**Indoor promoter robot for shopping centres**

**Who needs it, and why**
- Promotion agencies and centre managers want a wheeled robot that drives up to visitors, looks at them, gestures, hands out leaflets and plays advertisements.
- 11 a year. A middle-priced product.

**Size and mass**
- Within 600 × 600 mm on plan with the arms hanging, and 1,350 mm high.
- At most 75 kg.

**Driving**
- At least 0.7 m/s on hard, level floors.
- Ramps to 1:12, up and down; stands on them without power. No steps.
- Stops before a stair edge ahead.
- Staff can push it when the battery is flat.
- Aim: stays up when pushed at 1.3 m height with a fifth of its weight.

**Showing and greeting**
- An 18.5-inch portrait screen (VESA 100) and a 7-inch touch screen.
- The face turns at least 45° to each side, 20° up and 10° down.
- Each arm rises forward to horizontal and holds out 0.1 kg at least 450 mm from the shoulder.

**Among the public**
- A blocked arm gives way at no more than 40 N at the hand.
- A hand survives a sideways pull of 150 N.
- A latching emergency stop cuts every drive.
- No cables in sight.

**Power and service**
- 12 V, 85 W on average, 8 hours on a charge; recharged by cable within 12 hours.
- Battery and fuses reachable with the body in place.
- Switches and sockets fit standard 22 mm panel holes.

**Making**
- We assemble, wire and test in-house. Suppliers nearby do casting, machining, plastics moulding and printing, sheet metal, joinery, welding, circuit boards and finishing.

---

## What the floor and the public ask

I size the drive at the full 75 kg, or 736 N.

- **1:12 ramp:** the slope pulls with 736 × 0.083 = 61 N and rolling adds about 15 N. On 200 mm wheels that is 76 × 0.1 / 2 = 3.8 N m each.
- **Standing on it:** 61 × 0.1 / 2 = 3.1 N m each.
- **Arm held level:** I estimate 1.3 kg for the arm. (1.3 × 0.252 + 0.1 × 0.504) × 9.81 = 3.7 N m.
- **Pulled hand:** I take 200 N sideways at 504 mm, so 101 N m at the shoulder.
- **Energy:** 8 × 85 = 680 Wh.

## Main choices

| Question | Chosen | Rejected, and why |
|---|---|---|
| Wheels | Two driven in front, two castors behind, two rollers hung clear in front | Castors on the floor at both ends: a ramp's foot rises 10.8 mm under the front ones and lifts the drive wheels by 10.8 × 333 / 463 = 7.8 mm |
| What carries the load | Welded tube frame inside plastic shells | Load-bearing shells: plastic creeps, and its moulding scatter would reach the shoulders and neck |
| Arm joints | Driven shoulder; elbow and jaws set by hand | All driven: six more motors, and wires through the shoulders, for gestures that the brief doesn't ask for |
| Battery | Lead, 12 V 75 Ah, 23 kg | Lithium: lighter, but a light robot tips at a smaller push |
| Large shells | Rotational moulding | Hand laminate: a close second, but with more handwork on each shell |

## Ramps, edges and a flat battery

Each wheel has a 12 V gearmotor of 40:1, rated 4 N m with an 8 N m peak, at 80 rpm. That gives π × 0.2 × 80 / 60 = 0.84 m/s. The axle runs in a bearing block on each side of the wheel, and an Oldham coupling keeps wheel loads out of the gearbox.

The worm can be driven back, so a spring brake holds the robot: 0.1 N m × 40 = 4 N m at each wheel. A yellow knob at the rear lifts both brakes through Bowden cables, for pushing by hand.

The rollers hang 15 mm above the floor, 130 mm ahead of the axle, and so clear the 10.8 mm rise of the ramp.

Floor sensors see 234 mm ahead of the wheels. Motors at peak brake with 2 × 8 / 0.1 = 160 N. At 75 kg, with 50 ms of delay, it stops in 0.165 + 0.042 = 0.21 m. Going down a ramp it would need about 0.31 m, so ramp speed is limited to 0.3 m/s. The model has no tilt sensor yet to tell a ramp by; the controller board needs one. On the level, 24 mm to spare is too little before a stair, so the controller limits speed there to 0.7 m/s: 0.115 + 0.035 = 0.15 m.

## An arm that gives way

A self-locking worm motor holds the arm without power. A friction clutch set to 8 N m follows it, with the position sensor behind the clutch, so a slip doesn't lose the angle. The drive is rated 6 N m against the 3.7 needed.

With the elbow bent to 80° the wrist, where the hand begins, is about 324 mm from the shoulder axis. A blocked hand then feels at most (8 + 3.7) / 0.324 = 36 N.

The two shoulder bearings stand 36.5 mm apart. The 200 N pull puts 101 / 0.0365 = 2.8 kN on each, against static ratings of 4.7 and 5 kN. The 10 mm arm spine sees about 185 MPa across its lower hub screws.

## A neck that lets the cables through

A servo on the pan axis would block the cable way. It stands beside the axis and turns a hollow shaft, 16 mm inside, through two 50-tooth gears. Two 6805 bearings carry the head.

For tilt, 2.5 kg placed 84 mm above the axis at 25° asks 2.5 × 9.81 × 0.084 × sin 25° = 0.9 N m, of 1.5 rated. Both neck drives slip at 1.8 N m. The servos sit ahead of their clutches, so after a slip the head must find zero on its stops.

## Shells that shrink

The HDPE shells are 4 mm thick. Two pins locate the torso's foot; its top slides on an acetal collar. The arm hubs have 5 mm of room all round in the shell, and a felt ring closes it.

## Pieces at eleven a year

Sheet, bar and printed parts need no tooling. Only the two large shells and the head pay for moulds.

| Pieces | Material | Process and what it asks |
|---|---|---|
| Chassis plate, deck, electronics tray, battery tray | Aluminium 5052-H32 | Laser; deck and battery tray also bent, at a radius of one thickness |
| Frame posts, cross tubes, foot bars | Aluminium 6063-T6 | Sawn, drilled, TIG welded |
| Shoulder plates, yoke cheeks | Steel S355 | Laser; the cheeks also bent |
| Axles, shafts | Steel C45 | Shafts turned; axles faced, milled and ground |
| Wheel and arm hubs, bearing housings | Aluminium 6061-T6 | Turned |
| Arm spines | Aluminium 6061-T6 | Laser, drilled, reamed |
| Base cover, torso shell | HDPE | Rotational moulding; openings routed |
| Doors, hatch, palm plates, jaws | ABS | Routed from sheet |
| Arm shells, centre strips, head bracket | PA12 | Nylon powder printing, painted |
| Head shell | ABS | Vacuum formed |
| Neck gears | Brass, acetal | Hobbed |

Bought: motors, servos, clutches, bearings, wheels, castors, battery, screens, computer, drivers, converters, sensors and switches.

## Cables and supply

A 40 A fuse sits on the battery's plus pole. Power rises through one deck grommet and most signals pass through the other. The arms carry no wires. The stop button opens the drive relay, the brake supply and the drivers' enable, so a welded relay alone can't keep the wheels or arms moving.

## Assembly and service

1. Wheel drives, castors and power units go on the chassis plate, then the deck.
2. The welded frame follows with its neck bearing and shoulder drives, then electronics and belly screen.
3. The torso shell comes down from above, then the base cover over it.
4. Arms, neck and head go on; the battery slides in through the rear door.

The first neck and shoulder bearings are pressed onto their shafts before these enter the housings; the second ones are pressed by both rings at once, over a stepped anvil. So no press force passes through the balls.

## Check against the brief

| Target | Verdict |
|---|---|
| 600 × 600 × 1,350 mm | Height met: 1,339. Plan to be tested: 596 wide with jaws open, 599 deep over sensors and rear knob, and the moulded cover may scatter by more than the 1 mm left, so the rear knob and the isolator must stand less proud |
| 75 kg | To be tested: 60 kg planned; the pieces add up to nearer 66 |
| 0.7 m/s | Met: 0.84 at rated motor speed, limited to 0.7 by the controller |
| 1:12 ramps, parking | Parking met: 3.1 N m, of 4. Climbing to be tested: 3.8 N m, of 4 rated and 8 peak, with rolling drag only estimated; ramp speed 0.3 m/s |
| Stop before an edge | To be tested: 0.15 m of 0.234 at 0.7 m/s; 0.21 m without the limit |
| Pushed with a flat battery | To be tested: the brakes lift by hand, but the push that it takes to turn the worms backward isn't known |
| Push of a fifth of its weight | Missed: see below |
| Both screens | Met: 18.5-inch upright on VESA 100, 7-inch touch |
| Face 45°, 20° up, 10° down | Met: 60°, 25°, 15° |
| 0.1 kg at 450 mm | To be tested: 504 mm to the jaws' tips, arm level, with the straight elbow resting on its stop and torque to spare at the shoulder; but the jaws grip by friction alone, which has yet to be calculated |
| 40 N at a blocked hand | To be tested: 36 N at the clutch's setting, which may scatter up to 40 × 0.324 − 3.7 = 9.2 N m and no further |
| 150 N sideways on a hand | To be tested: the shoulder bearings and arm spine bear 200 N, but the elbow fork's base may bend, its screws hold in printed nylon and the palm is ABS; all three must be worked out for 150 N before release |
| Emergency stop | Met: the latching button drops the relay that feeds wheels, shoulders and neck. If that relay welds, the neck stays live, so the servo converter needs a cut-off of its own |
| No cables in sight | To be tested: short leads to the floor sensors and the light run under the chassis, about 50 mm above the floor |
| 12 V, 85 W, 8 hours | To be tested: 680 of 900 Wh. Steady loads take about 60 W, which leaves 25 for driving, sound and losses |
| Recharge in 12 hours | To be tested: 57 Ah at 7.5 A, as much as the 10 A fuse should carry for hours, is 7.6 hours, plus the tapering end |
| Battery and fuse access | Met: a door for each |
| 22 mm panel holes | Met: 22.5 mm, for 22 mm units |
| Middle price | Not costed: pieces and working hours are still to be priced |

**Tipping.** The wheels stand 200 mm from the middle, so a sideways push at 1.3 m tips it at 200 / 1300 = 15 % of its weight. Backward, with the castors swung forward, it is about 14 %. Forward it leaves its castors at 110 / 1300 = 8 %, and the rollers can hold 240 / 1300 = 18 % at most. A fifth needs 260 mm each way. A castor would then pivot at 278 mm and its wheel sweep out to 278 + 18 + 25 = 321 mm, outside the 600 mm square. I keep the size and report the shortfall. Before release it must stand on an omni wheel, which doesn't sweep, in each corner, more than 260 mm out both ways, with the chassis's cut corners filled out above them and the drive wheels sprung so that a ramp's foot can't lift them. Springs, grip, the omni wheels' load and their reserve beyond 260 mm have to be worked out, and the floor sensors must look farther ahead. The model has none of these changes yet: it still stands on its drive wheels and two rear castors, with the rollers hung in front.

**Blind sides.** No sensor looks straight sideways, so the robot turns at 30°/s at most. It still can't see who stands beside it: this stays open until each side has a sensor, with a hub of more than the present eight channels.

**Shoulder stops.** The rubber stops act 1° past the range, because the limit switches have little travel left there. Their positions need checking on each robot.

design.py (build123d, millimetres) builds the pieces and their assembly, and ends with product, the parts list, where each made piece names the folder of its shop programs. Its other words: bodies: what moves as one, the first standing still; joins: how the copies of a body hold; joints: a tree, each at 0 in the pose drawn; holds_by: the pair that keeps a setting, or hand, or load; stops: copies that meet at the end of a range; couples: gears, screws, belts and cables; rolls: how it runs on the floor; cables: drawn only; order: each copy with the way it comes from, and how far; show: about six seconds of the product at work; along: threaded on before the wire is fixed; bends: pressed aside as the other moves; yearly: how many are made in a year; spec: the ratings, loads, sizes and flows of such a product; drives: what moves each axis; tools: tool points with their payload. Part 1 of 5:

FILE: design.py
"""Retail promoter robot, first batch: two driven wheels, pan and tilt neck, two driven shoulders, elbows and jaws set by hand."""

import math
from bisect import bisect
from functools import cache
from itertools import accumulate

from build123d import *


SIDES = (1, -1)  # the robot's left (+x), then its right
CLEAR = {3: 3.4, 4: 4.5, 5: 5.5, 6: 6.6, 8: 9}  # clearance holes, ISO 273 medium
KEY, KEY_SEAT, KEY_WAY = 5, 3, 2.3  # parallel key, its depth in the shaft and in the hub, DIN 6885
MOTOR_KEY, MOTOR_KEY_WAY = 3, 1.4  # the key in a gear motor's 10 shaft, DIN 6885
RIVET_NUT = {4: 6, 5: 7, 8: 11}  # holes for rivet nuts
SPACER = (5.3, 10)  # steel spacers for M5
PRESS = 0.02  # seats of outer rings and dowels are so much under size, ISO 286 N7
LEAD_IN = 0.5


def corners(x, y, about=(0, 0)):
    return [(about[0] + i * x, about[1] + j * y) for i in SIDES for j in SIDES]


def paired(*spots):
    return [(s * x, y) for x, y in spots for s in SIDES]


def polar(r, angle):
    return (r * math.cos(math.radians(angle)), r * math.sin(math.radians(angle)))


def circle_of(d, count, first=0):
    return [polar(d / 2, first + 360 * k / count) for k in range(count)]


# Base cover
BASE_X, BASE_Y, BASE_CHAMFER, BASE_RADIUS = 276, 285, 58, 6
SKIRT_Z, BASE_TOP, SHELL_WALL = 70, 341, 4
SKIRT_FLANGE, SKIRT_BAY = 20, (154, 279)  # the bay passes the battery tray
AXLE_BAY = (266, 100)  # half width and length of the bays that pass the axles' ends
COVER_SCREWS = paired((264, -190), (264, 0), (264, 190))
SONAR_D, SONAR_FACE, SONAR_Z, SONAR_X, SONAR_CORNER = 16, 18, 157, 176, 14
STRIP_SIZE, STRIP_Z, STRIP_PITCH = (148, 40, 6), 258, 75
LID_X, LID_Y, LID_T = 174.5, (-255, 205), 8  # the cover slides up over the torso
LID_GAP, LID_SEAL_W, LID_RADIUS = 3.5, 5, 8  # a foam seal fills the room for the moulding's scatter
LID_OPENING = (2 * (LID_X + LID_GAP), LID_Y[1] - LID_Y[0] + 2 * LID_GAP, LID_RADIUS + LID_GAP)
LID_SCREWS, LID_POCKET = paired((110, 190)), (16, 5)
LIGHT_T, LIGHT_FRONT, LIGHT_END = 10, -291, (268, -236)
LIGHT_BACK, TAPE, TAPE_GAP, LIGHT_RAIL, LIGHT_LEAD_X = -266, (400, 8, 2), 0.5, (20, 10, 1.5), 80
LIGHT_SCREWS, LIGHT_HOLE = paired((60, LIGHT_BACK - 9), (185, LIGHT_BACK - 9)), 6.5
PORT_AT, PORT_SIZE, PORT_WINDOW, PORT_PITCH, PANEL_HOLE = (-186, 218), (52, 212, 2), (36, 174, 6), 46, 22.5
PORT_SCREWS, REAR_SONAR_AT = corners(14, 97), (186, 95)
RELEASE_AT, RELEASE_L, RELEASE_PULL, RELEASE_NUT_ROOM = (195, 250), 50, 15, 6  # the brake release in the rear wall
DOOR_T, BATTERY_DOOR_Z, BATTERY_DOOR_SIZE, BATTERY_DOOR_SCREWS = 3, 198, (314, 238, 10), corners(148, 80)
BATTERY_WINDOW, SILL_NOTCH = (276, 190, 6), (124, 28)
FUSE_DOOR_AT, FUSE_WINDOW, FUSE_DOOR_SIZE, FUSE_DOOR_SCREWS = (110, 168), (130, 200, 10), (172, 222, 10), corners(76, 75)
LOOM_Z, LOOM_INSET, LOOM_CLEAT, LOOM_EYE, SONAR_HUB_Y = (215, 262, 320), 18, (20, 10, 24), 12, -65  # the sonars' leads stay with the cover

# Chassis
CHASSIS_T, DECK_T, DECK_X, DECK_Y, DECK_FLANGE = 5, 3, 176, (-250, 210), 28
CHASSIS_Z, DECK_TOP = SKIRT_Z - CHASSIS_T, BASE_TOP - LID_T
DECK_POSTS, DECK_POST_D = paired((152, -185), (152, 190)), 20
DECK_POST_L = DECK_TOP - DECK_T - SKIRT_Z
POST_THREAD = (18, 24)  # tapped and drilled depth
DECK_WAYS, GROMMET_D = paired((70, 0)), 50
FLOOR_SENSORS, FLOOR_SENSOR_EARS, SENSOR_WAYS = paired((190, -254), (180, 268)), paired((18.5, 0)), paired((238, -212), (171, 219))
SENSOR_BRACKET, SENSOR_DIP, SENSOR_DROP, SENSOR_FOOT_SCREWS = (48, 37, 31), 25, 20, paired((16, -29))  # the beams meet the floor 234 ahead of the wheels
EARTH_AT, ACCESS_D, CHASSIS_POSTS = (-243, -44), 14, [(245, -40), (245, -184)]
BATTERY, BATTERY_Y, BATTERY_Z, BATTERY_POLES = (260, 215, 170), 62.5, 116, paired((100, 140))  # on its side, poles toward the door
TRAY_T, TRAY_LEGS, TRAY_END, TRAY_LIPS, POLE_L = 2, (-40, 260), 274, (240, 30, 26), 10  # lips: width, the front one's height, the rear one's depth
GUIDE_Y, GUIDE_SIZE, GUIDE_BOLT, GUIDE_PLAY, GUIDE_FLARE, GUIDE_HOOK = 110, (276, 68), (147, 125), (2, 3), (25, 30), (100, 24)
CLAMP_SIZE, CLAMP_BOLTS, BATTERY_PAD = (110, 40, 22), paired((40, BATTERY_Z - 14)), (100, 28, 6)
CASTOR_SPOTS, CASTOR_D, CASTOR_W, CASTOR_TRAIL = paired((222, 205)), 50, 18, 18  # it stands on its wheels and on a castor in each rear corner
ROLLER_SPOTS, ROLLER_D, ROLLER_H = paired((126, -240)), 40, 50  # anti-tip rollers under the front edge; they hang high enough to clear the foot of a 1:12 ramp
CASTOR_PLATE, CASTOR_BOLTS, BRACKET_T = (42, 2.5), corners(16, 16), 3

# Wheel drives; x runs outward from the robot's middle
WHEEL_D, WHEEL_W, TRACK, AXLE_Y, AXLE_D = 200, 40, 400, -110, 15
AXLE_X, PILLOW_X, PILLOW_PITCH, PILLOW_FOOT, PILLOW_L, PILLOW_PIN = (116, 255), (155, 236), 87, 10, 114, (6, 12)
WHEEL_BOLTS, WHEEL_KEY_X, WHEEL_KEY_L, HUB_SET_X = circle_of(50, 4, 45), 190, 25, 182
COUPLING_X, COUPLING_L, COUPLING_D, AXLE_KEY_X, AXLE_KEY_L = 94, 40, 38, 126, 16
MOTOR_FACE_X, MOTOR_SHAFT_D, MOTOR_PILOT, MOTOR_CAN, MOTOR_STACK = 86, 10, 22, (14, -34), (130, 155, 175)  # where motor, brake and encoder end
MOTOR_BOLTS, ANGLE_BOLTS = circle_of(50.8, 3), [(124, 28), (124, -28)]
BRAKE_LEVER_AT, BRAKE_LEVER_R, BRAKE_SWING, BRAKE_STOP, BRAKE_ANCHOR, BOWDEN_D = 150, 36, 24, (4, 28), 26, 4  # the motor's release lever, its stop pins, and the lug for its cable's sheath
BOWDEN_BEND, BOWDEN_LOOP = 50, (170, -235)  # the sheaths' least radius, and the corners of the right one's loop round the front deck posts
FLAT = 1  # depth of the flats under set screws

# Torso
TORSO_TOP, TORSO_RADIUS = 1034, 8
FOOT, WAIST, RIBS, CROWN = (174, BASE_TOP), (139, 762), (158, 777), (140, TORSO_TOP)  # half width, height
BELLY_LINE, CHEST_LINE = ((-256, BASE_TOP), (-138, 832)), ((-160, 887), (-106, TORSO_TOP))  # y, height
BACK_Y = 140
BACK_LINE = ((131, TORSO_TOP), (176, 900), (BACK_Y, 800), (BACK_Y, BASE_TOP))
FLANK_BREAK, FLANK_TAPER = (-94, 6), 8  # the flanks turn in behind this y at the foot and at the waist
BELLY_WINDOW, BELLY_Z, CHEST_WINDOW, CHEST_Z, WINDOW_RADIUS = (240, 412), 608, (157, 91), 970, 2.5
HATCH_WINDOW, HATCH_SIZE, HATCH_Z = (190, 380, 10), (222, 412, 4), 580
HATCH_SCREWS = paired((103, -180), (103, 0), (103, 180))
SPEAKERS, SPEAKER_HOLES, FAN_AT, FAN_HOLES, STOP_AT = paired((47, 45)), corners(32, 32), (0, -65), corners(35.75, 35.75), (0, 118)
NAPE_WINDOW, NAPE_SIZE, NAPE_SCREWS, NAPE_Z = (200, 98, 10), (232, 120, 10), corners(108, 36), 966
TORSO_SCREWS, TORSO_PINS, TORSO_PIN = paired((156, -218), (100, 120), (35, 120)), paired((156, -120)), (8, 18)
NECK_HOLE, SHOULDER_HOLE = 82.6, 50  # the neck collar centres the shell's top on the frame; the arm hubs have room for the moulding's scatter
TORSO_MOUTH = [(143, -244), (143, 71), (112, 108)]  # half outline of the opening underneath
MONITOR, VESA, GASKET_T = (255, 431, 34), corners(50, 50), 6  # 18.5 inch open frame, VESA 100 with M4
TOUCH_SCREEN, CLEAT, CLEAT_X, CLEAT_PILOT, CLAMP_SCREWS = (166, 101, 10), (14, 70, 10), 91, 2.8, corners(91, 22)

# Frame
TUBE, TUBE_WALL, POST_Y, CROSS_Z, FRAME_TOP, PLATE_T = 20, 2, 60, (500, 700), 985, 4
FOOT_BAR, FOOT_BOLT_X, RAIL_BOLT_X, RAIL_W, SHEET_T = (284, 30, 6), 98, 50, 140, 2
TOP_PLATE, FOOT_HOLE, CROSS_HOLE, SPACER_HOLE = (102, -76, 104), 10, 6, 10.5
TRAY_SIZE, TRAY_Z, LACING_X, LACING_L = (200, 458, 4), 581, ((64, -14, -86), (-14,)), 130
COMPUTER_AT, COMPUTER_HOLES = (0, 600), [(-74.84, -78.65), (-51.98, 78.83), (80.1, -78.65), (80.1, 78.83)]  # mini-ITX, holes C, F, H and J
BOARD_AT, BOARD_SIZE, BOARD_HOLES, STANDOFF_L = (0, 760), (140, 84, 1.6), corners(65, 37) + [(0, 37), (0, -37)], 10
BOARD_PLUGS = {"supply": (62, -14), "servo supply": (62, 14), "relay": (51, -33), "shoulders": (35, -33), "light": (23, -33), "charger": (12, -33), "wheels": (-15, -24),
               "sonars": (-17, -33), "floor": (-43, -33), "stop": (51, 33), "brakes": (34, 33), "pan": (15, 33), "head": (-21, 33), "fan": (-45, 33), "usb": (-67, 4)}
# Boxed units: length, width, height over the plugs; each has an ear at both ends
DRIVER, AMPLIFIER, CONVERTER, SONAR_HUB = (74, 52, 17), (70, 50, 22), (58, 42, 20), (90, 50, 22)
FUSE_HOLDER, FUSE_BLOCK, RELAY, GUARD, EAR, PLUG_H = (50, 24, 22), (84, 44, 32), (32, 30, 40), (80, 42, 30), 5, 8
CHASSIS_UNITS = {"Wheel driver": (DRIVER, (212, 60), 90), "Fuse block": (FUSE_BLOCK, (-230, 60), 90), "Battery guard": (GUARD, (-183, 82), 90),
                 "Charge fuse": (FUSE_HOLDER, (-183, 173), 90), "Motor relay": (RELAY, (-232, 154), 90)}  # size, place, turn
TRAY_UNITS = {"Shoulder driver": (DRIVER, (48, 464), 0), "Amplifier": (AMPLIFIER, (-50, 464), 0), "Computer converter": (CONVERTER, (-60, 396), 90),
              "Screen converter": (CONVERTER, (0, 396), 90), "Servo converter": (CONVERTER, (60, 396), 90)}
# Their plugs and terminals: along the unit, across it, width
UNIT_PLUGS = {
    "Wheel driver": {"supply": (31, 0, 14), "motor 1": (-31, 19, 8), "motor 2": (-31, 10, 8), "encoder 1": (-31, -8, 6), "encoder 2": (-31, 0, 6), "commands": (-31, -19, 7)},
    "Fuse block": {"feed": (35, -14, 10), "minus": (17, -14, 10), "to relay": (35, 0, 8), "from relay": (35, 12, 8), "charge": (17, 0, 6), "wheels": (-35, -13, 12), "earth": (-35, 0, 8),
                   "guard": (3, -14, 5), **{f"way {k}": (9 * k - 38, 15, 8) for k in range(1, 8)}},
    "Battery guard": {"in": (34, 3, 10), "out": (-34, 0, 10), "minus": (-34, 15, 5), "remote": (34, 15, 5)},
    "Charge fuse": {"in": (19, 0, 7), "out": (-19, -5, 7)},
    "Motor relay": {"in": (-10, -4, 8), "out": (-10, 8, 8), "coil": (10, 0, 10)},
    "Shoulder driver": {"supply": (31, -14, 10), "commands": (31, 16, 7), **{f"lead {k}": (-31, 21 - 6 * k, 5) for k in range(8)}},
    "Amplifier": {"supply": (29, -16, 9), "sound": (-29, 16, 6), "speaker 1": (29, 16, 6), "speaker 2": (29, 6, 6)},
    "Computer converter": {"in": (-23, -12, 9), "out": (23, -12, 7)},
    "Screen converter": {"in": (-23, 12, 9), "belly": (23, -12, 7), "chest": (23, 8, 7)},
    "Servo converter": {"in": (-23, 12, 9), "out": (23, 12, 11)},
}
HUB_PLUGS = [*[(12 * k - 30, 1) for k in range(6)], (18, -1), (30, -1), (-24, -1)]  # on its long sides: six sonars ahead; two, and the controller, behind

# Shoulders; the stations along the axis run outward from the torso's skin
SHOULDER_Z, SPLAY, SHOULDER_RANGE, SHOULDER_POSE = 916, 4, (-15, 90), (2, 14)
SHOULDER_X = CROWN[0] + (RIBS[0] - CROWN[0]) * (TORSO_TOP - SHOULDER_Z) / (TORSO_TOP - RIBS[1])
SHAFT_D, SHAFT_TAIL_D, SHAFT_ENDS, SHAFT_STEP, SHAFT_WAIST_D, SHAFT_HEAD_D = 17, 14, (-94, -16), -71, 22, 34
BEARING_6203, BEARING_6906, SHOULDER_BEARING_AT, ARM_BEARING_AT = (17, 40, 12), (30, 47, 9), -68, -30
LEVER_AT, LEVER_FLAT, LEVER_SPACER, HUB_PIN, HUB_PIN_R, HUB_RECESS = -36, 2.4, (25.4, 1.5), (5, 12), 10, 4
SHOULDER_PLATE_AT, SHOULDER_PLATE_BOLTS = -47, [(x, s * POST_Y) for x in (45, 5) for s in SIDES]
HOUSING_D, HOUSING_PILOT, HOUSING_SCREWS, POT_SCREWS = 66, 48, circle_of(57, 6), circle_of(57, 2, 90)
CLUTCH_AT, CLUTCH_L, CLUTCH_D, GEARBOX_AT = -107, 27, 36, -113
MOTOR_BRIDGE, MOTOR_BRIDGE_SCREWS = (38, 68, 60), corners(58, 12)
GEARBOX_SCREWS, HOUSING_THREAD, SPINE_THREAD = corners(20, 14), (8, 11), (12, 16)
LEVER_L, LEVER_W, LEVER_ROOT, BUFFER_R, BUFFER_D, BUFFER_L, OVERRUN = 58, 10, (42, 20), 40, 12, 12, 4
SHOULDER_OVERRUN = 1  # the buffers stop the lever while the limit switches still have travel
ARM_HUB_D, SPINE_SCREWS, SPINE_T, FELT_T = 40, circle_of(31, 4, 45), 10, 5
ARM_GAP = 4  # from the torso, room for the moulding's scatter

# Arms; rows: distance down the link, across from and to, half depth, fullness
ARM_X, UPPER_ARM, ELBOW_AHEAD, ARM_WALL = 62, 243, 10, 2.5
UPPER_ROWS = [(-68, -14, 14, 6, 2.2), (-65, -26, 31, 14, 2.2), (-55, -40, 56, 26, 2.2), (-33, -46, 84, 39, 2.3), (0, -40, 105, 47, 2.4), (45, -20, 117, 49, 2.4),
              (80, -1, 118, 47, 2.4), (115, 5, 115, 44, 2.4), (166, 12, 110, 40, 2.6), (212, 18, 105, 36, 2.9), (222, 21, 103, 33, 3)]
UPPER_SCREWS = [(9, 59, 17), (32, -202, 31)]  # across, height, depth of the head's seat
FORE_ROWS = [(-20, 41, 14), (-14, 47, 23), (-4, 51, 30), (12, 54, 34), (35, 52, 34), (70, 49, 32), (148, 42, 26), (157, 40, 24)]  # distance, half width, half depth
ELBOW_RANGE, ELBOW_POSE = (0, 80), (25, 30)
TONGUE_W, TONGUE_R, TONGUE_BEHIND, CHEEK_X, CHEEK_END = 52, 31, 8, 27.5, -21
DISC_D, DISC_T, FORK_T, FORK_BASE, FORK_SCREWS = 28, 1.5, 3, -41, paired((15, 0), (15, 19))
ELBOW_PIN_D, ELBOW_PIN_L, ELBOW_PIN_SEAT, ELBOW_PIN_R, ELBOW_PIN_ANGLE, ELBOW_BORE, SPRING_STACK = 6, 65, 6.03, 20, -80, 6.2, 1.6
STRIP_W, SIDE_SCREW_Z, SIDE_PEG_Z, SIDE_POST_X, SIDE_SEAT_X, WRIST_SCREW_Z, WRIST_SEAT = 14, -46, -120, 45, 51, -148, 26
JAW_X, JAW_Z, JAW_L, JAW_R, JAW_T, PALM_T, PALM_R, WASHER_T = 21.5, -183, 78, 21, 8, 4, 22.5, 0.8
JAW_RANGE, JAW_POSE, PIVOT_D = (0, 25), (9, 0), 4.2
TANG_X, TANG_TOP, TOOTH_R, TOOTH_ANGLES = 26, -138, 16, (100, 120)
JAW_PAD, JAW_OVERRUN, JAW_WASHER_D, JAW_SPRINGS, PALM_FLOAT = (7, 18, 1), 2, 20, 0.8, 0.3

# Neck
NECK_Y, NECK_D, SLEEVE_Z, SLEEVE_WALL, SLEEVE_SCREW = 27, 78, (1038, 1086), 3, (-48, 1052)
NECK_COLLAR_D, NECK_COLLAR_Z = 82, (1016, 1037)  # the torso shell slides on it as it shrinks and grows
STALK, STALK_TOP, SHROUD_SCREW_Y = (37, 27), 1101, 24
PAN_RANGE, TILT_RANGE, TILT_POSE, TILT_Z, TILT_AHEAD = (-60, 60), (-15, 25), 20, 1138, 11
BEARING_6805, NECK_HOUSING_Z, NECK_SCREWS = (25, 37, 7), (989, 1025), circle_of(58, 4, 45)
NECK_SHAFT_Z, NECK_BORE, NECK_HUB_Z, NECK_SET_Z = (943, 1058), 16, (1034, 1046, 1058), (948, 1040)
MODULE, TEETH, BACKLASH, GEAR_W, GEAR_Z, PAN_PIN_R, PAN_PIN_D, PAN_PIN_L = 1, 50, 0.18, 8, 953.5, 18, 6, 45
NECK_PINS, NECK_PIN = circle_of(58, 2), (4, 12)
SERVO_BODY, SERVO_HOLES, SERVO_TAB_T = (40, 20), corners(24, 5, (10, 0)), 2.5  # standard servo
STUB_D, STUB_ENDS, STUB_FLAT, NECK_SLIP = 8, (11, 24), 0.5, 1.8  # the horn's stub shaft, from the servo's tabs; N m at which both neck clutches slip
SLIP_HUB_D, SLIP_HUB_SEAT, SLIP_HUB_ENDS, SLIP_HUB_SET = 30, 21, (12, 39), 16
CHEEK_OUT, CHEEK_W, CHEEK_T, CARRIER_T, NOSE_R, NOSE_LEVERS, CHEEK_SCREWS = 16, 22, 4, 3, 4, (-25, 32), [(27, 6), (27, -6)]
CHEEK_EYE_R, SPACER_RISE, TILT_SPACER, SPACER_SCREW_R, SPACER_SET_X = 10, 60, (30, 15, 23.6), 15, -6.5
TILT_AXLE_X, TILT_BUSH, TILT_CLUTCH, TILT_CLUTCH_X, TILT_CLUTCH_SET, TILT_SERVO_X = (-25, 37.5), (12, 8, 16, 2), (25, 26), 25, (8, 18), 62.5
BARREL_R, BARREL_WALL, BARREL_SLOT, LEAD_X = 35, 4, (5, -22), 4.5  # the barrel under the chin; its slots' width and the angle at which they end
BRACKET_FOOT_T, BRACKET_TOP, BRACKET_SCREWS = 5, 61, [*paired((28.5, -18), (28.5, 20), (28.5, 54)), (47, -17), (47, 32)]  # across, and up the face from the tilt axis

# Head; in the plane of the face, from its middle
FACE, FACE_FULLNESS, RIM, VISOR_T, FACE_PLATE_T = (318, 230), 2.9, 1, 3, 5
FACE_AHEAD, FACE_ABOVE = 23, 84  # from the tilt axis
MASK_T, FACE_SPACER, LENS_HOLDER = 1, (3.2, 6, 3), 17
EYES, DOT_PITCH, DOT_D, CAMERA_AT, LENS_D, MICROPHONE_AT, MOUTH_X = paired((77, 27)), 8.4, 4, (0, 55), 14, (0, -38), (26, 134)
EYE_SIZE, EYE_HOLES, CAMERA_HOLES, MICROPHONE_HOLES = 68, corners(38.5, 38.5), paired((14, 0)), paired((13, 0))
HEAD_ROWS = [(-8, 324, 234), (15, 306, 226), (38, 282, 210), (59, 252, 185), (75, 216, 153), (86, 170, 115)]  # depth, width, height
HEAD_WALL, HEAD_GAP, HEAD_POSTS, HEAD_POST_L, HEAD_SLOT, FACE_SINK = 3, 0.8, corners(26, 20, (0, 8)), 80, (48, -91, 9), 9


# ---------------------------------------------------------------- Features that many pieces share

CUT = Mode.SUBTRACT


def block(x0, x1, y0, y1, z0, z1, mode=Mode.ADD):
    with Locations(((x0 + x1) / 2, (y0 + y1) / 2, (z0 + z1) / 2)):
        Box(abs(x1 - x0), abs(y1 - y0), abs(z1 - z0), mode=mode)


def rod(d, a, b, spots=((0, 0),), along="z", mode=Mode.ADD):
    """Cylinders from a to b along an axis; a spot gives the other two coordinates."""
    m = (a + b) / 2
    with Locations(*[{"x": (m, u, v), "y": (u, m, v), "z": (u, v, m)}[along] for u, v in spots]):
        Cylinder(d / 2, abs(b - a), rotation={"x": (0, 90, 0), "y": (90, 0, 0), "z": (0, 0, 0)}[along], mode=mode)


def bore(d, a, b, spots=((0, 0),), along="z"):
    rod(d, a, b, spots, along, CUT)


def holes(d, spots=((0, 0),)):
    with Locations(*spots):
        Circle(d / 2, mode=CUT)


def lead_in(d, *places):
    """A chamfer at the mouth of a hole; each place's z points out of it."""
    with Locations(*places):
        Cone(d / 2 - LEAD_IN, d / 2 + LEAD_IN, 2 * LEAD_IN, align=(Align.CENTER, Align.CENTER, Align.MAX), mode=CUT)


def window(w, h, r, spots=((0, 0),), mode=CUT):
    with Locations(*spots):
        RectangleRounded(w, h, r, mode=mode)


def outline(points, mode=Mode.ADD):
    turn = sum(a[0] * b[1] - a[1] * b[0] for a, b in zip(points, [*points[1:], points[0]]))
    Polygon(*(points if turn > 0 else points[::-1]), align=None, mode=mode)


def symmetric(half):
    return [*half, *[(-x, y) for x, y in half[::-1]]]


def turned(profile, breaks=()):
    """Revolves (diameter, z) corners about z; the corners listed in breaks get a lead-in chamfer of 0.5."""
    with BuildSketch() as half:
        outline([(d / 2, z) for d, z in profile])
        for d, z in (profile[k] for k in breaks):
            chamfer(half.vertices().sort_by_distance((d / 2, z, 0))[0], 0.5)
    revolve(Plane.XZ * half.sketch, Axis.Z)


def folded(points, t):
    """The section of a sheet whose middle runs through these points; every bend has an inside radius of one thickness."""
    points = [Vector(*p) for p in points]
    ways = [(b - a).normalized() for a, b in zip(points, points[1:])]
    normals = [Vector(-w.Y, w.X) for w in ways]
    mitres = [normals[0], *[(a + b) / (1 + a.dot(b)) for a, b in zip(normals, normals[1:])], normals[-1]]
    left, right = ([p + m * (s * t / 2) for p, m in zip(points, mitres)] for s in SIDES)
    with BuildSketch() as cut:
        outline([(p.X, p.Y) for p in left + right[::-1]])
        for k, (a, b) in enumerate(zip(ways, ways[1:]), 1):
            inner, outer = (left[k], right[k]) if a.cross(b).Z > 0 else (right[k], left[k])
            fillet(cut.vertices().sort_by_distance(inner)[0], t)
            fillet(cut.vertices().sort_by_distance(outer)[0], 2 * t)
    return cut.sketch


def hat(half, foot, width, height, t, y=0):
    """A bridge along x with its feet on z = 0; half and height are outside sizes."""
    cut = folded(symmetric([(foot, t / 2), (half - t / 2, t / 2), (half - t / 2, height - t / 2)]), t)
    extrude(Plane.XZ.offset(-y) * cut, amount=width / 2, both=True)


def sector(r0, r1, a0, a1):
    with BuildSketch() as ring:
        Circle(r1)
        Circle(r0, mode=CUT)
        outline([(0, 0), *[polar(2 * r1, a0 + (a1 - a0) * k / 4) for k in range(5)]], Mode.INTERSECT)
    return ring.sketch


def oval(w, h):
    swell = lambda v: math.copysign(abs(v) ** (2 / FACE_FULLNESS), v)
    return Wire([Edge.make_spline([Vector(w / 2 * swell(x), h / 2 * swell(y)) for x, y in circle_of(2, 32, 360 / 64)], periodic=True)])


def gear_outline():
    """Involute teeth of 20 degrees, one of them on +x."""
    pitch, angle = MODULE * TEETH / 2, math.radians(20)
    involute = lambda a: math.tan(a) - a
    half = lambda r: math.degrees((math.pi * MODULE / 2 - BACKLASH) / (2 * pitch) + involute(angle) - involute(math.acos(pitch * math.cos(angle) / r)))
    radii, step = (pitch - 1.25 * MODULE, pitch, pitch + MODULE), 360 / TEETH
    rise, fall = ([polar(r, s * half(r)) for r in radii] for s in (-1, 1))
    tooth = [Edge.make_three_point_arc(*rise), Edge.make_line(rise[2], fall[2]), Edge.make_three_point_arc(*fall[::-1]), Edge.make_line(fall[0], polar(radii[0], step - half(radii[0])))]
    return Face(Wire([edge.rotate(Axis.Z, k * step) for k in range(TEETH) for edge in tooth]))


def section(x, y0, y1, z0, z1, n, mid, slope, side):
    """The outline across X at x: y0 to y1 wide at height mid, z0 to z1 high. n: 2 an ellipse, 3 full, 6 nearly square; (above, below) if they differ. Both halves lean in from mid by slope, the draft."""
    y, half, edges = (y0 + y1) / 2, (y1 - y0) / 2, []
    for high, power in zip((z1 - mid, z0 - mid), n if isinstance(n, tuple) else (n, n)):
        if abs(high) < 1e-6:
            edges.append(Edge.make_line((x, y1, mid), (x, y0, mid)))
            continue
        lean = min(slope * abs(high), 0.6 * half)
        turns = [k * math.pi / 400 for k in range(401)]
        rise = [abs(math.sin(t)) ** (2 / power) if 0 < k < 400 else 0 for k, t in enumerate(turns)]
        fine = [Vector(x, y + (half - lean * r) * math.copysign(abs(math.cos(t)) ** (2 / power), math.cos(t)), mid + high * r) for t, r in zip(turns, rise)]
        run = [0, *accumulate((b - a).length for a, b in zip(fine, fine[1:]))]
        spots = [(bisect(run, s := run[-1] * k / 12) - 1, s) for k in range(1, 12)]
        points = [fine[0], *(fine[i] + (fine[i + 1] - fine[i]) * ((s - run[i]) / (run[i + 1] - run[i])) for i, s in spots), fine[-1]]
        ways = [Vector(0, -lean, way * high).normalized() * (run[-1] / 12) for way in (1, -1)]
        edges.append(Edge.make_spline(points, ways, parameters=list(range(13)), scale=False))
    return Wire([edges[side < 0], Edge.make_line((x, y0, mid), (x, y1, mid))] if side else edges)


def rounded(s, depth, how):
    """Rows that close the end s over depth: a "dome", a barrel about "y" or "z" (which narrows at its tip, for draft), or "flat" with an edge of that radius."""
    x, y0, y1, z0, z1, n, mid = s
    y, out = (y0 + y1) / 2, []
    for f in (0.12, 0.2, 0.3, 0.4, 0.5, 0.6, 0.7, 0.8, 0.87, 0.93, 0.97, 0.99, 1):
        fy, fz = {"dome": (f, f), "y": (1, f), "z": (f, 1 - (1 - f) ** 4 * 1.3), "flat": (1, 1)}[how]
        edge = abs(depth) * (1 - f) * (how == "flat")
        out.append((x + depth * (1 - math.sqrt(1 - f * f)), y + (y0 - y) * fy + edge, y + (y1 - y) * fy - edge, mid + (z0 - mid) * fz + edge, mid + (z1 - mid) * fz - edge, n, mid))
    return out


def even(rows):
    """Rows at even steps, on curves that pass through the given ones and never overshoot them: a loft through uneven sections bulges."""
    flat = [(*r[:5], *(r[5] if isinstance(r[5], tuple) else (r[5], r[5])), r[6]) for r in rows]
    steps = [math.hypot(b[0] - a[0], max(abs(v - u) for u, v in zip(a[1:5], b[1:5]))) for a, b in zip(flat, flat[1:])]
    rates = [[(v - u) / h for u, v in zip(a, b)] for a, b, h in zip(flat, flat[1:], steps)]
    slopes = [rates[0], *([2 * p * q / (p + q) if p * q > 0 else 0 for p, q in zip(a, b)] for a, b in zip(rates, rates[1:])), rates[-1]]
    out, count = [], min(max(round(sum(steps) / 15), 20), 40)
    for i in range(count):
        s, k = i * sum(steps) / (count - 1), 0
        while k < len(steps) - 1 and s > steps[k]:
            s, k = s - steps[k], k + 1
        t, h = s / steps[k], steps[k]
        r = [(1 + 2 * t) * (1 - t) ** 2 * a + t * (1 - t) ** 2 * h * p + t * t * (3 - 2 * t) * b + t * t * (t - 1) * h * q for a, b, p, q in zip(flat[k], flat[k + 1], slopes[k], slopes[k + 1])]
        out.append((*r[:5], (r[5], r[6]), r[7]))
    return out


def laid(rows, wall, start, end, past):
    rows = [(*r[:5], r[5] if len(r) > 5 else 2.5, r[6] if len(r) > 6 else (r[3] + r[4]) / 2) for r in rows]
    if wall:
        slope = lambda k, i: (rows[min(k + 1, len(rows) - 1)][i] - rows[max(k - 1, 0)][i]) / (rows[min(k + 1, len(rows) - 1)][0] - rows[max(k - 1, 0)][0])
        rows = [(r[0], *(r[i] + wall * math.hypot(1, slope(k, i)) * (1 if i % 2 else -1) for i in range(1, 5)), *r[5:]) for k, r in enumerate(rows)]
    for way, how in ((1, start), (-1, end)):
        first, rest = (rows[0], rows[1:]) if way > 0 else (rows[-1], rows[-2::-1])
        first = (first[0] + way * (wall if how else -past * bool(wall)), *first[1:])
        rows = ((rounded(first, way * max(how[0] - wall, 1), how[1]) if how else [first]) + rest)[::way]
    return even(rows)


def body(rows, wall=0.0, start=None, end=None, side=0, past=1.0, draft=1.5, at=Plane.XY):
    """A smooth solid along X through rows (x, y0, y1, z0, z1, n, mid); n and mid may be left off; mid = z0 (a flat bottom) is for solid bodies with square or dome ends only.
    start, end: (depth, "dome", "y", "z" or "flat") closes that end inside the first or last x, round or with an edge radius, and the next row lies further in than depth; None cuts it square and leaves it open.
    With wall: the room inside, which runs past an open end. side: 1 or -1 gives only what lies above or below mid; a room then reaches 1 past it, so that a half shell is the one less the other. at: where X, Y and Z lie."""
    rows = [(*r[:6], r[6] - side * bool(wall)) for r in laid(rows, wall, start, end, past)]
    near = [(rows[max(k - 1, 0)], rows[min(k + 1, len(rows) - 1)]) for k in range(len(rows))]
    steep = [min(math.hypot(1, max(abs(b[1] - a[1]), abs(b[2] - a[2])) / (b[0] - a[0])), 4) for a, b in near]
    return Solid.make_loft([at * section(*r, math.tan(math.radians(draft)) * s, side) for r, s in zip(rows, steep)])


# ---------------------------------------------------------------- Frames of reference


def facing(point, way, x_dir=None):
    """A place whose z points that way."""
    return Plane(origin=point, x_dir=x_dir, z_dir=way).location


def panel(line, z):
    """The middle of a leaning front face at height z: x to the right, y up the face, z out of it."""
    (y0, z0), (y1, z1) = line
    return Plane(origin=(0, y0 + (y1 - y0) * (z - z0) / (z1 - z0), z), x_dir=(1, 0, 0), z_dir=(0, z0 - z1, y1 - y0))


X, Y, Z = Vector(1, 0, 0), Vector(0, 1, 0), Vector(0, 0, 1)
BELLY, CHEST = panel(BELLY_LINE, BELLY_Z), panel(CHEST_LINE, CHEST_Z)
HATCH = Plane(origin=(0, BACK_Y, HATCH_Z), x_dir=-X, z_dir=Y)
NAPE = panel(BACK_LINE[:2], NAPE_Z)
PORTS = Plane(origin=(PORT_AT[0], BASE_Y, PORT_AT[1]), x_dir=-X, z_dir=Y)
BATTERY_DOOR = Plane(origin=(0, BASE_Y, BATTERY_DOOR_Z), x_dir=-X, z_dir=Y)
FUSE_DOOR = Plane(origin=(-BASE_X, *FUSE_DOOR_AT), x_dir=Z, z_dir=-X)
BASE_WINDOWS = [(PORTS, PORT_SCREWS), (BATTERY_DOOR, BATTERY_DOOR_SCREWS), (FUSE_DOOR, FUSE_DOOR_SCREWS)]
HUB_SEAT = facing((SHELL_WALL - BASE_X, SONAR_HUB_Y, LOOM_Z[0]), X, Z)
RELEASE = facing((RELEASE_AT[0], BASE_Y, RELEASE_AT[1]), Y, X)
LID_PLANE = Plane(origin=(0, sum(LID_Y) / 2, BASE_TOP))
TRAY = facing((0, TUBE / 2 - POST_Y, 0), Y, -X)
DRIVES = [Pos(0, AXLE_Y, WHEEL_D / 2) * Rot(0, 0, turn) for turn in (0, 180)]
AXLES = [drive * facing((0, 0, 0), X, Z) for drive in DRIVES]
SHOULDERS = [Pos(s * SHOULDER_X, 0, SHOULDER_Z) * Rot(0, -s * SPLAY, 0) for s in SIDES]
MOUNTS = [at * facing((0, 0, 0), X * s, Z) for at, s in zip(SHOULDERS, SIDES)]
ARMS = [at * Rot(-swing, 0, 0) for at, swing in zip(SHOULDERS, SHOULDER_POSE)]
SHAFTS = [at * facing((0, 0, 0), X * s, -Y) for at, s in zip(ARMS, SIDES)]
ELBOWS = [at * Pos(s * ARM_X, -ELBOW_AHEAD, -UPPER_ARM) for at, s in zip(ARMS, SIDES)]
FOREARMS = [at * Rot(-bend, 0, 0) for at, bend in zip(ELBOWS, ELBOW_POSE)]
HANDS = [at * facing((0, ELBOW_AHEAD, 0), -Y, X) for at in FOREARMS]
JAWS = [hand * Rot(0, flip, 0) * Pos(JAW_X, JAW_Z) * Rot(0, 0, gape) for hand, gape in zip(HANDS, JAW_POSE) for flip in (0, 180)]
NECK = Pos(0, NECK_Y, 0)
PAN_SERVO = NECK * facing((0, MODULE * TEETH, FRAME_TOP - SERVO_TAB_T), -Z, X)
TILT = NECK * Pos(0, -TILT_AHEAD, TILT_Z)
TILT_PIVOT = TILT * facing((0, 0, 0), X, (0, *polar(1, SPACER_RISE)))  # z along the axle, x out of its flats
HEAD = TILT * Rot(-TILT_POSE, 0, 0)
SERVO_SEAT = facing((TILT_SERVO_X, 0, 0), -X, Z)
TILT_SERVO = HEAD * SERVO_SEAT
FACE_BACK = FACE_AHEAD - VISOR_T - MASK_T - FACE_PLATE_T
CARRIER = HEAD * facing((0, -FACE_BACK, FACE_ABOVE), Y, -X)  # on the back of the face plate, z into the head
SIDEWAYS = Plane.YZ.location
SONARS = [*[facing((s * SONAR_X, -BASE_Y, SONAR_Z), -Y) for s in SIDES], *[facing((s * REAR_SONAR_AT[0], BASE_Y, REAR_SONAR_AT[1]), Y) for s in SIDES],
          *[facing((s * (BASE_X - BASE_CHAMFER + SONAR_CORNER), SONAR_CORNER - BASE_Y, SONAR_Z), (s, -1, 0)) for s in SIDES]]
STRIP_SONARS = [facing((s * STRIP_PITCH / 2, -BASE_Y, STRIP_Z), -Y) for s in SIDES]


# ---------------------------------------------------------------- Base cover and torso shell


def base_plan(inset):
    x, y, c = BASE_X - inset, BASE_Y - inset, BASE_CHAMFER - inset * (2 - math.sqrt(2))
    return symmetric([(x - c, -y), (x, c - y), (x, y - c), (x - c, y)])


def view(plane, points, inset):
    with BuildSketch(plane) as seen:
        outline(points)
        if inset:
            offset(amount=-inset, kind=Kind.INTERSECTION)
    return seen.sketch


@cache
def base_body(inset=0):
    front = [(BASE_X + 10, SKIRT_Z), (BASE_X + 10, BASE_TOP - BASE_CHAMFER - 10), (BASE_X - BASE_CHAMFER, BASE_TOP)]
    with BuildPart() as p:
        extrude(view(Plane.XY, base_plan(0), inset), amount=BASE_TOP + 10)
        extrude(view(Plane.XZ, symmetric(front), inset), amount=BASE_Y + 10, both=True, mode=Mode.INTERSECT)
        fillet(p.edges(), BASE_RADIUS - inset)
    return p.part


def blunted(points, r=6):
    with BuildSketch() as plan:
        outline(points)
        fillet(plan.vertices(), r)
    return plan.sketch


def skirt_opening():
    (x, y), half, (out, length) = SKIRT_BAY, base_plan(SKIRT_FLANGE)[:4], AXLE_BAY
    side, front, back = BASE_X - SKIRT_FLANGE, AXLE_Y - length / 2, AXLE_Y + length / 2
    bay = [(side, front - (out - side)), (out, front), (out, back), (side, back + (out - side))]
    return blunted(symmetric([*half[:2], *bay, *half[2:], (x, half[-1][1]), (x, y)]))


def battery_window():
    """Its sill is level with the battery tray; a notch in it bares the clamp's screws."""
    (w, h, r), (notch_w, notch_h), sill = BATTERY_WINDOW, SILL_NOTCH, BATTERY_Z - BATTERY_DOOR_Z
    return blunted(symmetric([(notch_w / 2, sill - notch_h), (notch_w / 2, sill), (w / 2, sill), (w / 2, sill + h)]), r)


def torso_mouth():
    return blunted(symmetric(TORSO_MOUTH))


def make_base_cover():
    with BuildPart() as p:
        add(base_body())
        add(base_body(SHELL_WALL), mode=CUT)
        extrude(Pos(0, 0, SKIRT_Z) * skirt_opening(), amount=SHELL_WALL, mode=CUT)
        with BuildSketch(LID_PLANE):
            RectangleRounded(*LID_OPENING)
        with BuildSketch(PORTS):
            RectangleRounded(*PORT_WINDOW)
        with BuildSketch(BATTERY_DOOR):
            add(battery_window())
        with BuildSketch(FUSE_DOOR):
            RectangleRounded(*FUSE_WINDOW)
        for plane, screws in BASE_WINDOWS:
            with BuildSketch(plane), Locations(*screws):
                Circle(RIVET_NUT[4] / 2)
        with BuildSketch(HUB_SEAT), Locations(*ears(SONAR_HUB)):
            Circle(CLEAR[4] / 2)
        with BuildSketch(RELEASE):
            Circle(PANEL_HOLE / 2)
        with BuildSketch(*SONARS, *STRIP_SONARS):
            Circle(SONAR_D / 2)
        extrude(amount=-SHELL_WALL, mode=CUT)
        bore(RIVET_NUT[5], SKIRT_Z, SKIRT_Z + SHELL_WALL, COVER_SCREWS)
    return p.part


def make_base_lid():
    with BuildPart() as p:
        with BuildSketch():
            window(2 * LID_X, LID_Y[1] - LID_Y[0], LID_RADIUS, [(0, sum(LID_Y) / 2)], Mode.ADD)
            window(FOOT_BAR[0] + 2, 2 * POST_Y + FOOT_BAR[1] + 4, 2)
            window(240, 130, 10, [(0, -165)])
            holes(CLEAR[6], TORSO_SCREWS + LID_SCREWS)
            holes(TORSO_PIN[0] + 3, TORSO_PINS)
        extrude(amount=LID_T)
        bore(LID_POCKET[0], 0, LID_POCKET[1], DECK_POSTS)  # room for the deck's screw heads
    return p.part


def make_lid_seal():
    with BuildPart() as p:
        with BuildSketch():
            for grow, mode in ((LID_SEAL_W, Mode.ADD), (0, CUT)):
                window(2 * (LID_X + grow), LID_Y[1] - LID_Y[0] + 2 * grow, LID_RADIUS + grow, [(0, sum(LID_Y) / 2)], mode)
        extrude(amount=LID_T)
    return p.part


def door(size, screws):
    with BuildPart() as p:
        with BuildSketch():
            RectangleRounded(*size)
            holes(CLEAR[5], screws)
        extrude(amount=DOOR_T)
    return p.part


def make_battery_door():
    return door(BATTERY_DOOR_SIZE, BATTERY_DOOR_SCREWS)


def make_fuse_door():
    return door(FUSE_DOOR_SIZE, FUSE_DOOR_SCREWS)


def make_shoulder_door():
    """Behind it lie the pan servo, the shoulder drives and the chest screen's plugs."""
    return door(NAPE_SIZE, NAPE_SCREWS)


def make_sensor_strip():
    with BuildPart() as p:
        with BuildSketch():
            RectangleRounded(*STRIP_SIZE[:2], 2)
            holes(SONAR_D + 0.9, paired((STRIP_PITCH / 2, 0)))
        extrude(amount=STRIP_SIZE[2])
    return p.part


def make_light_plate():
    x, y = LIGHT_END
    with BuildPart() as p:
        with BuildSketch() as plan:
            outline(symmetric([(x - (y - 3 - LIGHT_FRONT), LIGHT_FRONT), (x, y - 3), (x, y), (TAPE[0] / 2 + 6 + y - LIGHT_BACK, y), (TAPE[0] / 2 + 6, LIGHT_BACK)]))
            fillet(plan.vertices().group_by(Axis.Y)[0], BASE_RADIUS)
            holes(LIGHT_HOLE, LIGHT_SCREWS)  # play for the acrylic's growth
        extrude(amount=LIGHT_T)
    return p.part


RAIL_Y = LIGHT_BACK + TAPE_GAP + TAPE[2] + LIGHT_RAIL[2]
RAIL_SCREWS, RAIL_HOLE = [(x, RAIL_Y - y) for x, y in LIGHT_SCREWS], 6
RAIL_LEADS, RAIL_LEAD_D = paired((LIGHT_LEAD_X, (LIGHT_RAIL[1] + LIGHT_RAIL[2]) / 2)), 4.5


def make_light_rail():
    """An angle under the light plate. The tape sticks on its upright leg and shines forward into the plate's edge."""
    w, h, t = LIGHT_RAIL
    with BuildPart() as p:
        with BuildSketch(Plane.YZ):
            outline([(0, 0), (w, 0), (w, t), (t, t), (t, h), (0, h)])
        extrude(amount=TAPE[0] / 2, both=True)
        bore(RAIL_HOLE, 0, t, RAIL_SCREWS)
        bore(RAIL_LEAD_D, 0, t, RAIL_LEADS, "y")
    return p.part


def make_loom_cleat():
    with BuildPart() as p:
        Box(*LOOM_CLEAT, align=(Align.CENTER, Align.CENTER, Align.MIN))
        bore(LOOM_EYE, -LOOM_CLEAT[1], LOOM_CLEAT[1], [(0, LOOM_INSET - SHELL_WALL)], "y")
    return p.part

@cache
def torso_body(inset=0):
    beyond = lambda a, b, share: tuple(u + (v - u) * share for u, v in zip(a, b))
    foot, waist = Vector(FOOT[0], FLANK_BREAK[0], FOOT[1]), Vector(WAIST[0], FLANK_BREAK[1], WAIST[1])
    flank = Vector(*polar(1, 90 + FLANK_TAPER)).cross(waist - foot).normalized()
    root = foot - flank * inset
    with BuildPart() as p:
        extrude(view(Plane.XZ, symmetric([FOOT, beyond(FOOT, WAIST, 1.1)]), inset), amount=BASE_Y, both=True)
        for s in SIDES:
            split(bisect_by=Plane((s * root.X, root.Y, root.Z), z_dir=(s * flank.X, flank.Y, flank.Z)), keep=Keep.BOTTOM)
        extrude(view(Plane.XZ, symmetric([beyond(RIBS, WAIST, 4), RIBS, CROWN]), inset), amount=BASE_Y, both=True)
        extrude(view(Plane.YZ, [*BELLY_LINE, *CHEST_LINE, *BACK_LINE], inset), amount=BASE_X, both=True, mode=Mode.INTERSECT)
        valleys = [e for e in p.edges() if crease(p.part, e) < 0]
        fillet(valleys, TORSO_RADIUS + inset)
        fillet([e for e in p.edges() if crease(p.part, e) > 0], TORSO_RADIUS - inset)
    return p.part


def crease(solid, edge):
    """1 on a ridge, -1 in a valley, 0 where two faces run into each other."""
    spot = edge.position_at(0.5)
    a, b = (f.normal_at(spot) for f in solid.faces() if any(edge.is_same(e) for e in f.edges()))
    return 0 if a.dot(b) > 0.999 else -1 if solid.is_inside(spot + (a - b).normalized()) else 1


def make_torso_shell():
    with BuildPart() as p:
        add(torso_body())
        add(torso_body(SHELL_WALL), mode=CUT)
        with BuildSketch(BELLY):
            RectangleRounded(*BELLY_WINDOW, WINDOW_RADIUS)
        with BuildSketch(CHEST):
            RectangleRounded(*CHEST_WINDOW, WINDOW_RADIUS)
        for plane, opening, screws in ((HATCH, HATCH_WINDOW, HATCH_SCREWS), (NAPE, NAPE_WINDOW, NAPE_SCREWS)):
            with BuildSketch(plane):
                RectangleRounded(*opening)
                with Locations(*screws):
                    Circle(RIVET_NUT[4] / 2)
        with BuildSketch(NECK * Pos(0, 0, TORSO_TOP)):
            Circle(NECK_HOLE / 2)
        with BuildSketch(*MOUNTS):
            Circle(SHOULDER_HOLE / 2)
        extrude(amount=SHELL_WALL + 0.5, both=True, mode=CUT)
        extrude(Pos(0, 0, BASE_TOP) * torso_mouth(), amount=SHELL_WALL + 0.5, mode=CUT)
        bore(RIVET_NUT[5], BASE_TOP, BASE_TOP + SHELL_WALL, TORSO_SCREWS + TORSO_PINS)
    return p.part


def make_rear_hatch():
    with BuildPart() as p:
        with BuildSketch():
            RectangleRounded(*HATCH_SIZE[:2], 12)
            holes(5, HATCH_SCREWS)
            holes(PANEL_HOLE, [STOP_AT])
            for (x, y), screws in (*[(at, SPEAKER_HOLES) for at in SPEAKERS], (FAN_AT, FAN_HOLES)):
                holes(CLEAR[4], [(x + u, y + v) for u, v in screws])
                for rise in range(-27, 28, 9):
                    with Locations((x, y + rise)):
                        SlotOverall(2 * math.sqrt(35**2 - rise**2), 5, mode=CUT)
            with Locations((0, -155)), GridLocations(80, 10, 2, 4):  # air inlet
                SlotOverall(70, 5, mode=CUT)
        extrude(amount=HATCH_SIZE[2])
    return p.part


# ---------------------------------------------------------------- Arms


def upper_body(wall, side):
    rows = [(z, x0, x1, -deep, deep, n, 0) for z, x0, x1, deep, n in UPPER_ROWS[bool(wall):]]
    return body(rows, wall, side=side, past=0, draft=0, at=Plane(origin=(0, 0, 0), x_dir=-Z, z_dir=-Y))


@cache
def upper_shell(side):
    """Half of the left upper arm: side 1 in front, -1 behind. Its flat inner wall closes round the arm hub."""
    (top_x, top_z, top_seat), (low_x, low_z, low_seat) = UPPER_SCREWS
    top, low, end = [(top_x, top_z)], [(ARM_X + side * (low_x - ARM_X), low_z)], -UPPER_ROWS[-1][0]
    with BuildPart() as room:
        add(upper_body(ARM_WALL, side))
        block(ARM_GAP + ARM_WALL, 150, -80, 80, end + ARM_WALL, top_z - 2, Mode.INTERSECT)
        bore(12, -60, 60, top, "y")
        bore(10, -side * 12, -side * 60, low, "y")
    with BuildPart() as p:
        add(upper_body(0, side))
        block(-80, ARM_GAP, -80, 80, -300, 100, CUT)
        add(room.part, mode=CUT)
        bore(ARM_HUB_D + 0.2, 0, ARM_GAP + ARM_WALL + 1, along="x")
        block(ARM_X - TONGUE_W / 2 - 0.3, ARM_X + TONGUE_W / 2 + 0.3, -25.3, 22.3, end - 1, end + ARM_WALL + 1, CUT)
        bore(3.2, 0, -side * 60, low, "y")
        bore(6.5, -side * low_seat, -side * 60, low, "y")
        if side > 0:
            bore(3.2, 0, -60, top, "y")
            bore(6.5, -top_seat, -60, top, "y")
        else:
            bore(2.3, 0, 11, top, "y")
    return p.part


def other_hand(piece):
    with BuildPart() as p:
        mirror(piece, about=Plane.YZ)
    return p.part


def make_left_arm_front():
    return upper_shell(1)


def make_left_arm_back():
    return upper_shell(-1)


def make_right_arm_front():
    return other_hand(upper_shell(1))


def make_right_arm_back():
    return other_hand(upper_shell(-1))


def fore_body(wall=0, side=0, proud=0):
    rows = [(z, ELBOW_AHEAD - deep - proud, ELBOW_AHEAD + deep + proud, -wide, wide, 3, 0) for z, wide, deep in FORE_ROWS]
    return body(rows, wall, side=side, past=0, draft=0, at=Plane(origin=(0, 0, 0), x_dir=-Z, z_dir=X))


WRIST, HAND_HALF = -FORE_ROWS[-1][0], JAW_T / 2 + WASHER_T
ELBOW_PIN = polar(ELBOW_PIN_R, ELBOW_PIN_ANGLE)


@cache
def make_forearm_shell_a():
    screw_at, peg_at = [(ELBOW_AHEAD, SIDE_SCREW_Z)], [(ELBOW_AHEAD, SIDE_PEG_Z)]
    with BuildPart() as room:
        add(fore_body(ARM_WALL, 1))
        block(0, 80, -60, 80, WRIST + ARM_WALL, -FORE_ROWS[0][0] - ARM_WALL, Mode.INTERSECT)
        bore(10, SIDE_POST_X, 70, screw_at, "x")
        bore(11, 24, 70, peg_at, "x")
    with BuildPart() as p:
        add(fore_body(0, 1))
        add(room.part, mode=CUT)
        block(-1, STRIP_W / 2, -60, 80, -200, 40, CUT)
        block(0, CHEEK_X, -60, 80, CHEEK_END, 40, CUT)
        block(0, TANG_X + 0.3, ELBOW_AHEAD - HAND_HALF - PALM_T - 0.3, ELBOW_AHEAD + HAND_HALF + PALM_T + 0.3, WRIST - 1, WRIST + 4, CUT)
        bore(3.2, 30, 70, screw_at, "x")
        bore(6.5, SIDE_SEAT_X, 70, screw_at, "x")
        bore(6.3, 20, 32, peg_at, "x")
    return p.part


def make_forearm_shell_b():
    return other_hand(make_forearm_shell_a())


def make_centre_strip():
    """The forearm's backbone: its rim shows between the shells, and its nose carries the palm plates and the jaws' stops."""
    y, hand = ELBOW_AHEAD, Plane.XZ.offset(PALM_FLOAT / 2 - ELBOW_AHEAD)
    with BuildPart() as p:
        add(fore_body(proud=1))
        block(-STRIP_W / 2, STRIP_W / 2, -60, 80, WRIST + 0.1, CHEEK_END, Mode.INTERSECT)
        block(-10, 10, y - 31, y + 31, FORK_BASE, 0, CUT)
        with BuildSketch(Plane.YZ):
            window(30, 46, 8, [(y, -86)], Mode.ADD)
        extrude(amount=STRIP_W, both=True, mode=CUT)
        block(-24, 24, y - 18, y + 17, FORK_BASE - 17, FORK_BASE)  # saddle for the fork
        rod(8, -SIDE_POST_X, SIDE_POST_X, [(y, SIDE_SCREW_Z)], "x")
        rod(6, -30, 30, [(y, SIDE_PEG_Z)], "x")
        block(-10, 10, y - HAND_HALF - PALM_T - 0.1, y + HAND_HALF + PALM_T + 0.1, WRIST, TANG_TOP, CUT)
        with BuildSketch(hand):
            outline([(0, TANG_TOP + 13), (0, JAW_Z + 14), (TANG_X, JAW_Z + 14), (TANG_X, TANG_TOP), (STRIP_W, TANG_TOP + 13)])
            holes(2 * JAW_R + 1, [(JAW_X, JAW_Z)])
            add(Pos(JAW_X, JAW_Z) * sector(TOOTH_R, JAW_R + 2, *TOOTH_ANGLES))
            mirror(about=Plane.YZ)
        extrude(amount=HAND_HALF - PALM_FLOAT / 2, both=True)  # the rear palm plate floats, so that the springs press the jaws
        for s in SIDES:
            bore(2.3, s * (SIDE_POST_X - 12), s * SIDE_POST_X, [(y, SIDE_SCREW_Z)], "x")
        bore(3.3, FORK_BASE - 15, FORK_BASE, FORK_SCREWS)
        bore(8, -40, y - WRIST_SEAT, [(0, WRIST_SCREW_Z)], "y")
        bore(3.8, -40, y + HAND_HALF, [(0, WRIST_SCREW_Z)], "y")
        bore(2.8, y, y + 22, [(0, WRIST_SCREW_Z)], "y")
    return p.part


SPINE_TIP = [(13, 60), (13, -8), (10, -26), (-3, -26), (-11, -8), (-11, 60)]  # about the elbow axis


def make_elbow_tongue():
    y, screw_z = ELBOW_AHEAD, UPPER_ARM + UPPER_SCREWS[1][1]
    screws = paired((ARM_X - UPPER_SCREWS[1][0], screw_z))
    with BuildPart() as p:
        rod(2 * TONGUE_R, -TONGUE_W / 2, TONGUE_W / 2, [(TONGUE_BEHIND, 0)], "x")
        block(-TONGUE_W / 2, TONGUE_W / 2, y - 25, y + 22, 0, screw_z + 8)
        block(-35, 35, y - 12, y + 12, screw_z - 8, screw_z + 8)  # takes the shells' screws
        with BuildSketch(Plane.YZ):
            outline(SPINE_TIP)
            offset(amount=0.3, kind=Kind.INTERSECTION)
        extrude(amount=SPINE_T / 2 + 0.1, both=True, mode=CUT)
        for s in SIDES:
            block(s * 8, s * 21, y - 21, y + 18, 16, 60, CUT)  # lightening pockets
            bore(10.6, y + s * 12, y + s * 40, screws, "y")
        bore(ELBOW_BORE, -40, 40, along="x")
        bore(ELBOW_PIN_D + 0.3, -40, 40, [ELBOW_PIN], "x")
        bore(2.3, -20, 40, screws, "y")
    return p.part


def make_palm_plate():
    with BuildPart() as p:
        with BuildSketch():
            outline(symmetric([(TANG_X, TANG_TOP - 0.2), (TANG_X, WRIST - 0.2), (38, WRIST - 0.2), (JAW_X + PALM_R - 0.6, JAW_Z + 5)]))
            with Locations(*paired((JAW_X, JAW_Z))):
                Circle(PALM_R)
            outline(symmetric([(10, JAW_Z + 6), (10, JAW_Z - 11)]))
            holes(PIVOT_D, paired((JAW_X, JAW_Z)) + [(0, WRIST_SCREW_Z)])
        extrude(amount=PALM_T)
    return p.part


def make_jaw():
    """About its pivot, shut; the other jaw lies toward -x."""
    edge = JAW_PAD[2] - JAW_X
    with BuildPart() as p:
        with BuildSketch() as plan:
            outline([(edge, 0), (edge, -JAW_L), (1, -JAW_L), polar(JAW_R, -15)])
            tips = plan.vertices().group_by(Axis.Y)[0].sort_by(Axis.X)
            fillet(tips[1], 12)
            fillet(plan.vertices().sort_by_distance((edge, -JAW_L, 0))[0], 2)
            Circle(JAW_R)
            holes(20, [(-JAW_X, -27)])
            add(sector(TOOTH_R - 0.5, JAW_R + 2, TOOTH_ANGLES[0] - JAW_RANGE[1], TOOTH_ANGLES[1] + JAW_OVERRUN), mode=CUT)  # stop notch; the pads meet before it ends
            holes(PIVOT_D)
        extrude(amount=JAW_T)
    return p.part


def pad(w, h, t):
    with BuildPart() as p:
        with BuildSketch():
            RectangleRounded(w, h, 1)
        extrude(amount=t)
    return p.part


def make_jaw_pad():
    return pad(*JAW_PAD)


# ---------------------------------------------------------------- Neck covers and head


SLEEVE = [(NECK_D - 2 * SLEEVE_WALL, 0), (NECK_D, 0), (NECK_D, SLEEVE_Z[1] - SLEEVE_Z[0]), (NECK_D - 2 * SLEEVE_WALL, SLEEVE_Z[1] - SLEEVE_Z[0])]


def make_neck_sleeve():
    with BuildPart() as p:
        turned(SLEEVE, (0, 1, 2))
        bore(CLEAR[3], -NECK_D, NECK_D, [(0, SLEEVE_SCREW[1] - SLEEVE_Z[0])], "x")
    return p.part


def make_neck_shroud():
    """Half of the sleeve's lid and of the stalk; it stands on the neck hub."""
    lid, top = SLEEVE_Z[1] - NECK_HUB_Z[2], STALK_TOP - NECK_HUB_Z[2]
    with BuildPart() as p:
        rod(NECK_D - 2 * SLEEVE_WALL - 0.6, lid - 3, lid)
        with BuildSketch(Plane.XY.offset(lid)):
            RectangleRounded(*STALK, 3)
        extrude(amount=top - lid)
        block(2 - STALK[0] / 2, STALK[0] / 2 - 2, 2 - STALK[1] / 2, STALK[1] / 2 - 2, 0, top, CUT)
        block(-NECK_D, NECK_D, -NECK_D, 0.1, 0, top, CUT)
        rod(12, 0, lid, [(0, SHROUD_SCREW_Y)])
        bore(CLEAR[4], 0, lid, [(0, SHROUD_SCREW_Y)])
        bore(8, lid - 6, lid, [(0, SHROUD_SCREW_Y)])
    return p.part


EYE_DOTS = [(i * DOT_PITCH / 2, j * DOT_PITCH / 2) for i in range(-7, 8, 2) for j in range(-7, 8, 2)]


def make_visor():
    """One smoked window; the eyes shine and the camera looks through it."""
    with BuildPart() as p:
        with BuildSketch():
            add(Face(oval(*FACE)))
            holes(3, [MICROPHONE_AT])
        extrude(amount=VISOR_T)
        for s in SIDES:  # the mouth line
            block(s * MOUTH_X[0], s * MOUTH_X[1], MICROPHONE_AT[1] - 0.15, MICROPHONE_AT[1] + 0.15, VISOR_T - 0.3, VISOR_T, CUT)
    return p.part


def make_visor_mask():
    """Black foam, adhesive on both faces: it bonds the visor, hides what lies behind it and keeps the eyes' light from the camera."""
    with BuildPart() as p:
        with BuildSketch():
            add(Face(oval(*FACE)))
            holes(EYE_SIZE, EYES)
            holes(LENS_D + 0.6, [CAMERA_AT])
            holes(4, [MICROPHONE_AT])
        extrude(amount=MASK_T)
    return p.part


FACE_UNIT_SCREWS = [(x + u, y + v) for (x, y), screws in (*[(at, EYE_HOLES) for at in EYES], (CAMERA_AT, CAMERA_HOLES), (MICROPHONE_AT, MICROPHONE_HOLES)) for u, v in screws]


def face_openings():
    window(EYE_SIZE + 1, EYE_SIZE + 1, 1, EYES)
    window(LENS_HOLDER + 2, LENS_HOLDER + 2, 1, [CAMERA_AT])
    holes(10, [MICROPHONE_AT])
    holes(CLEAR[4], HEAD_POSTS)
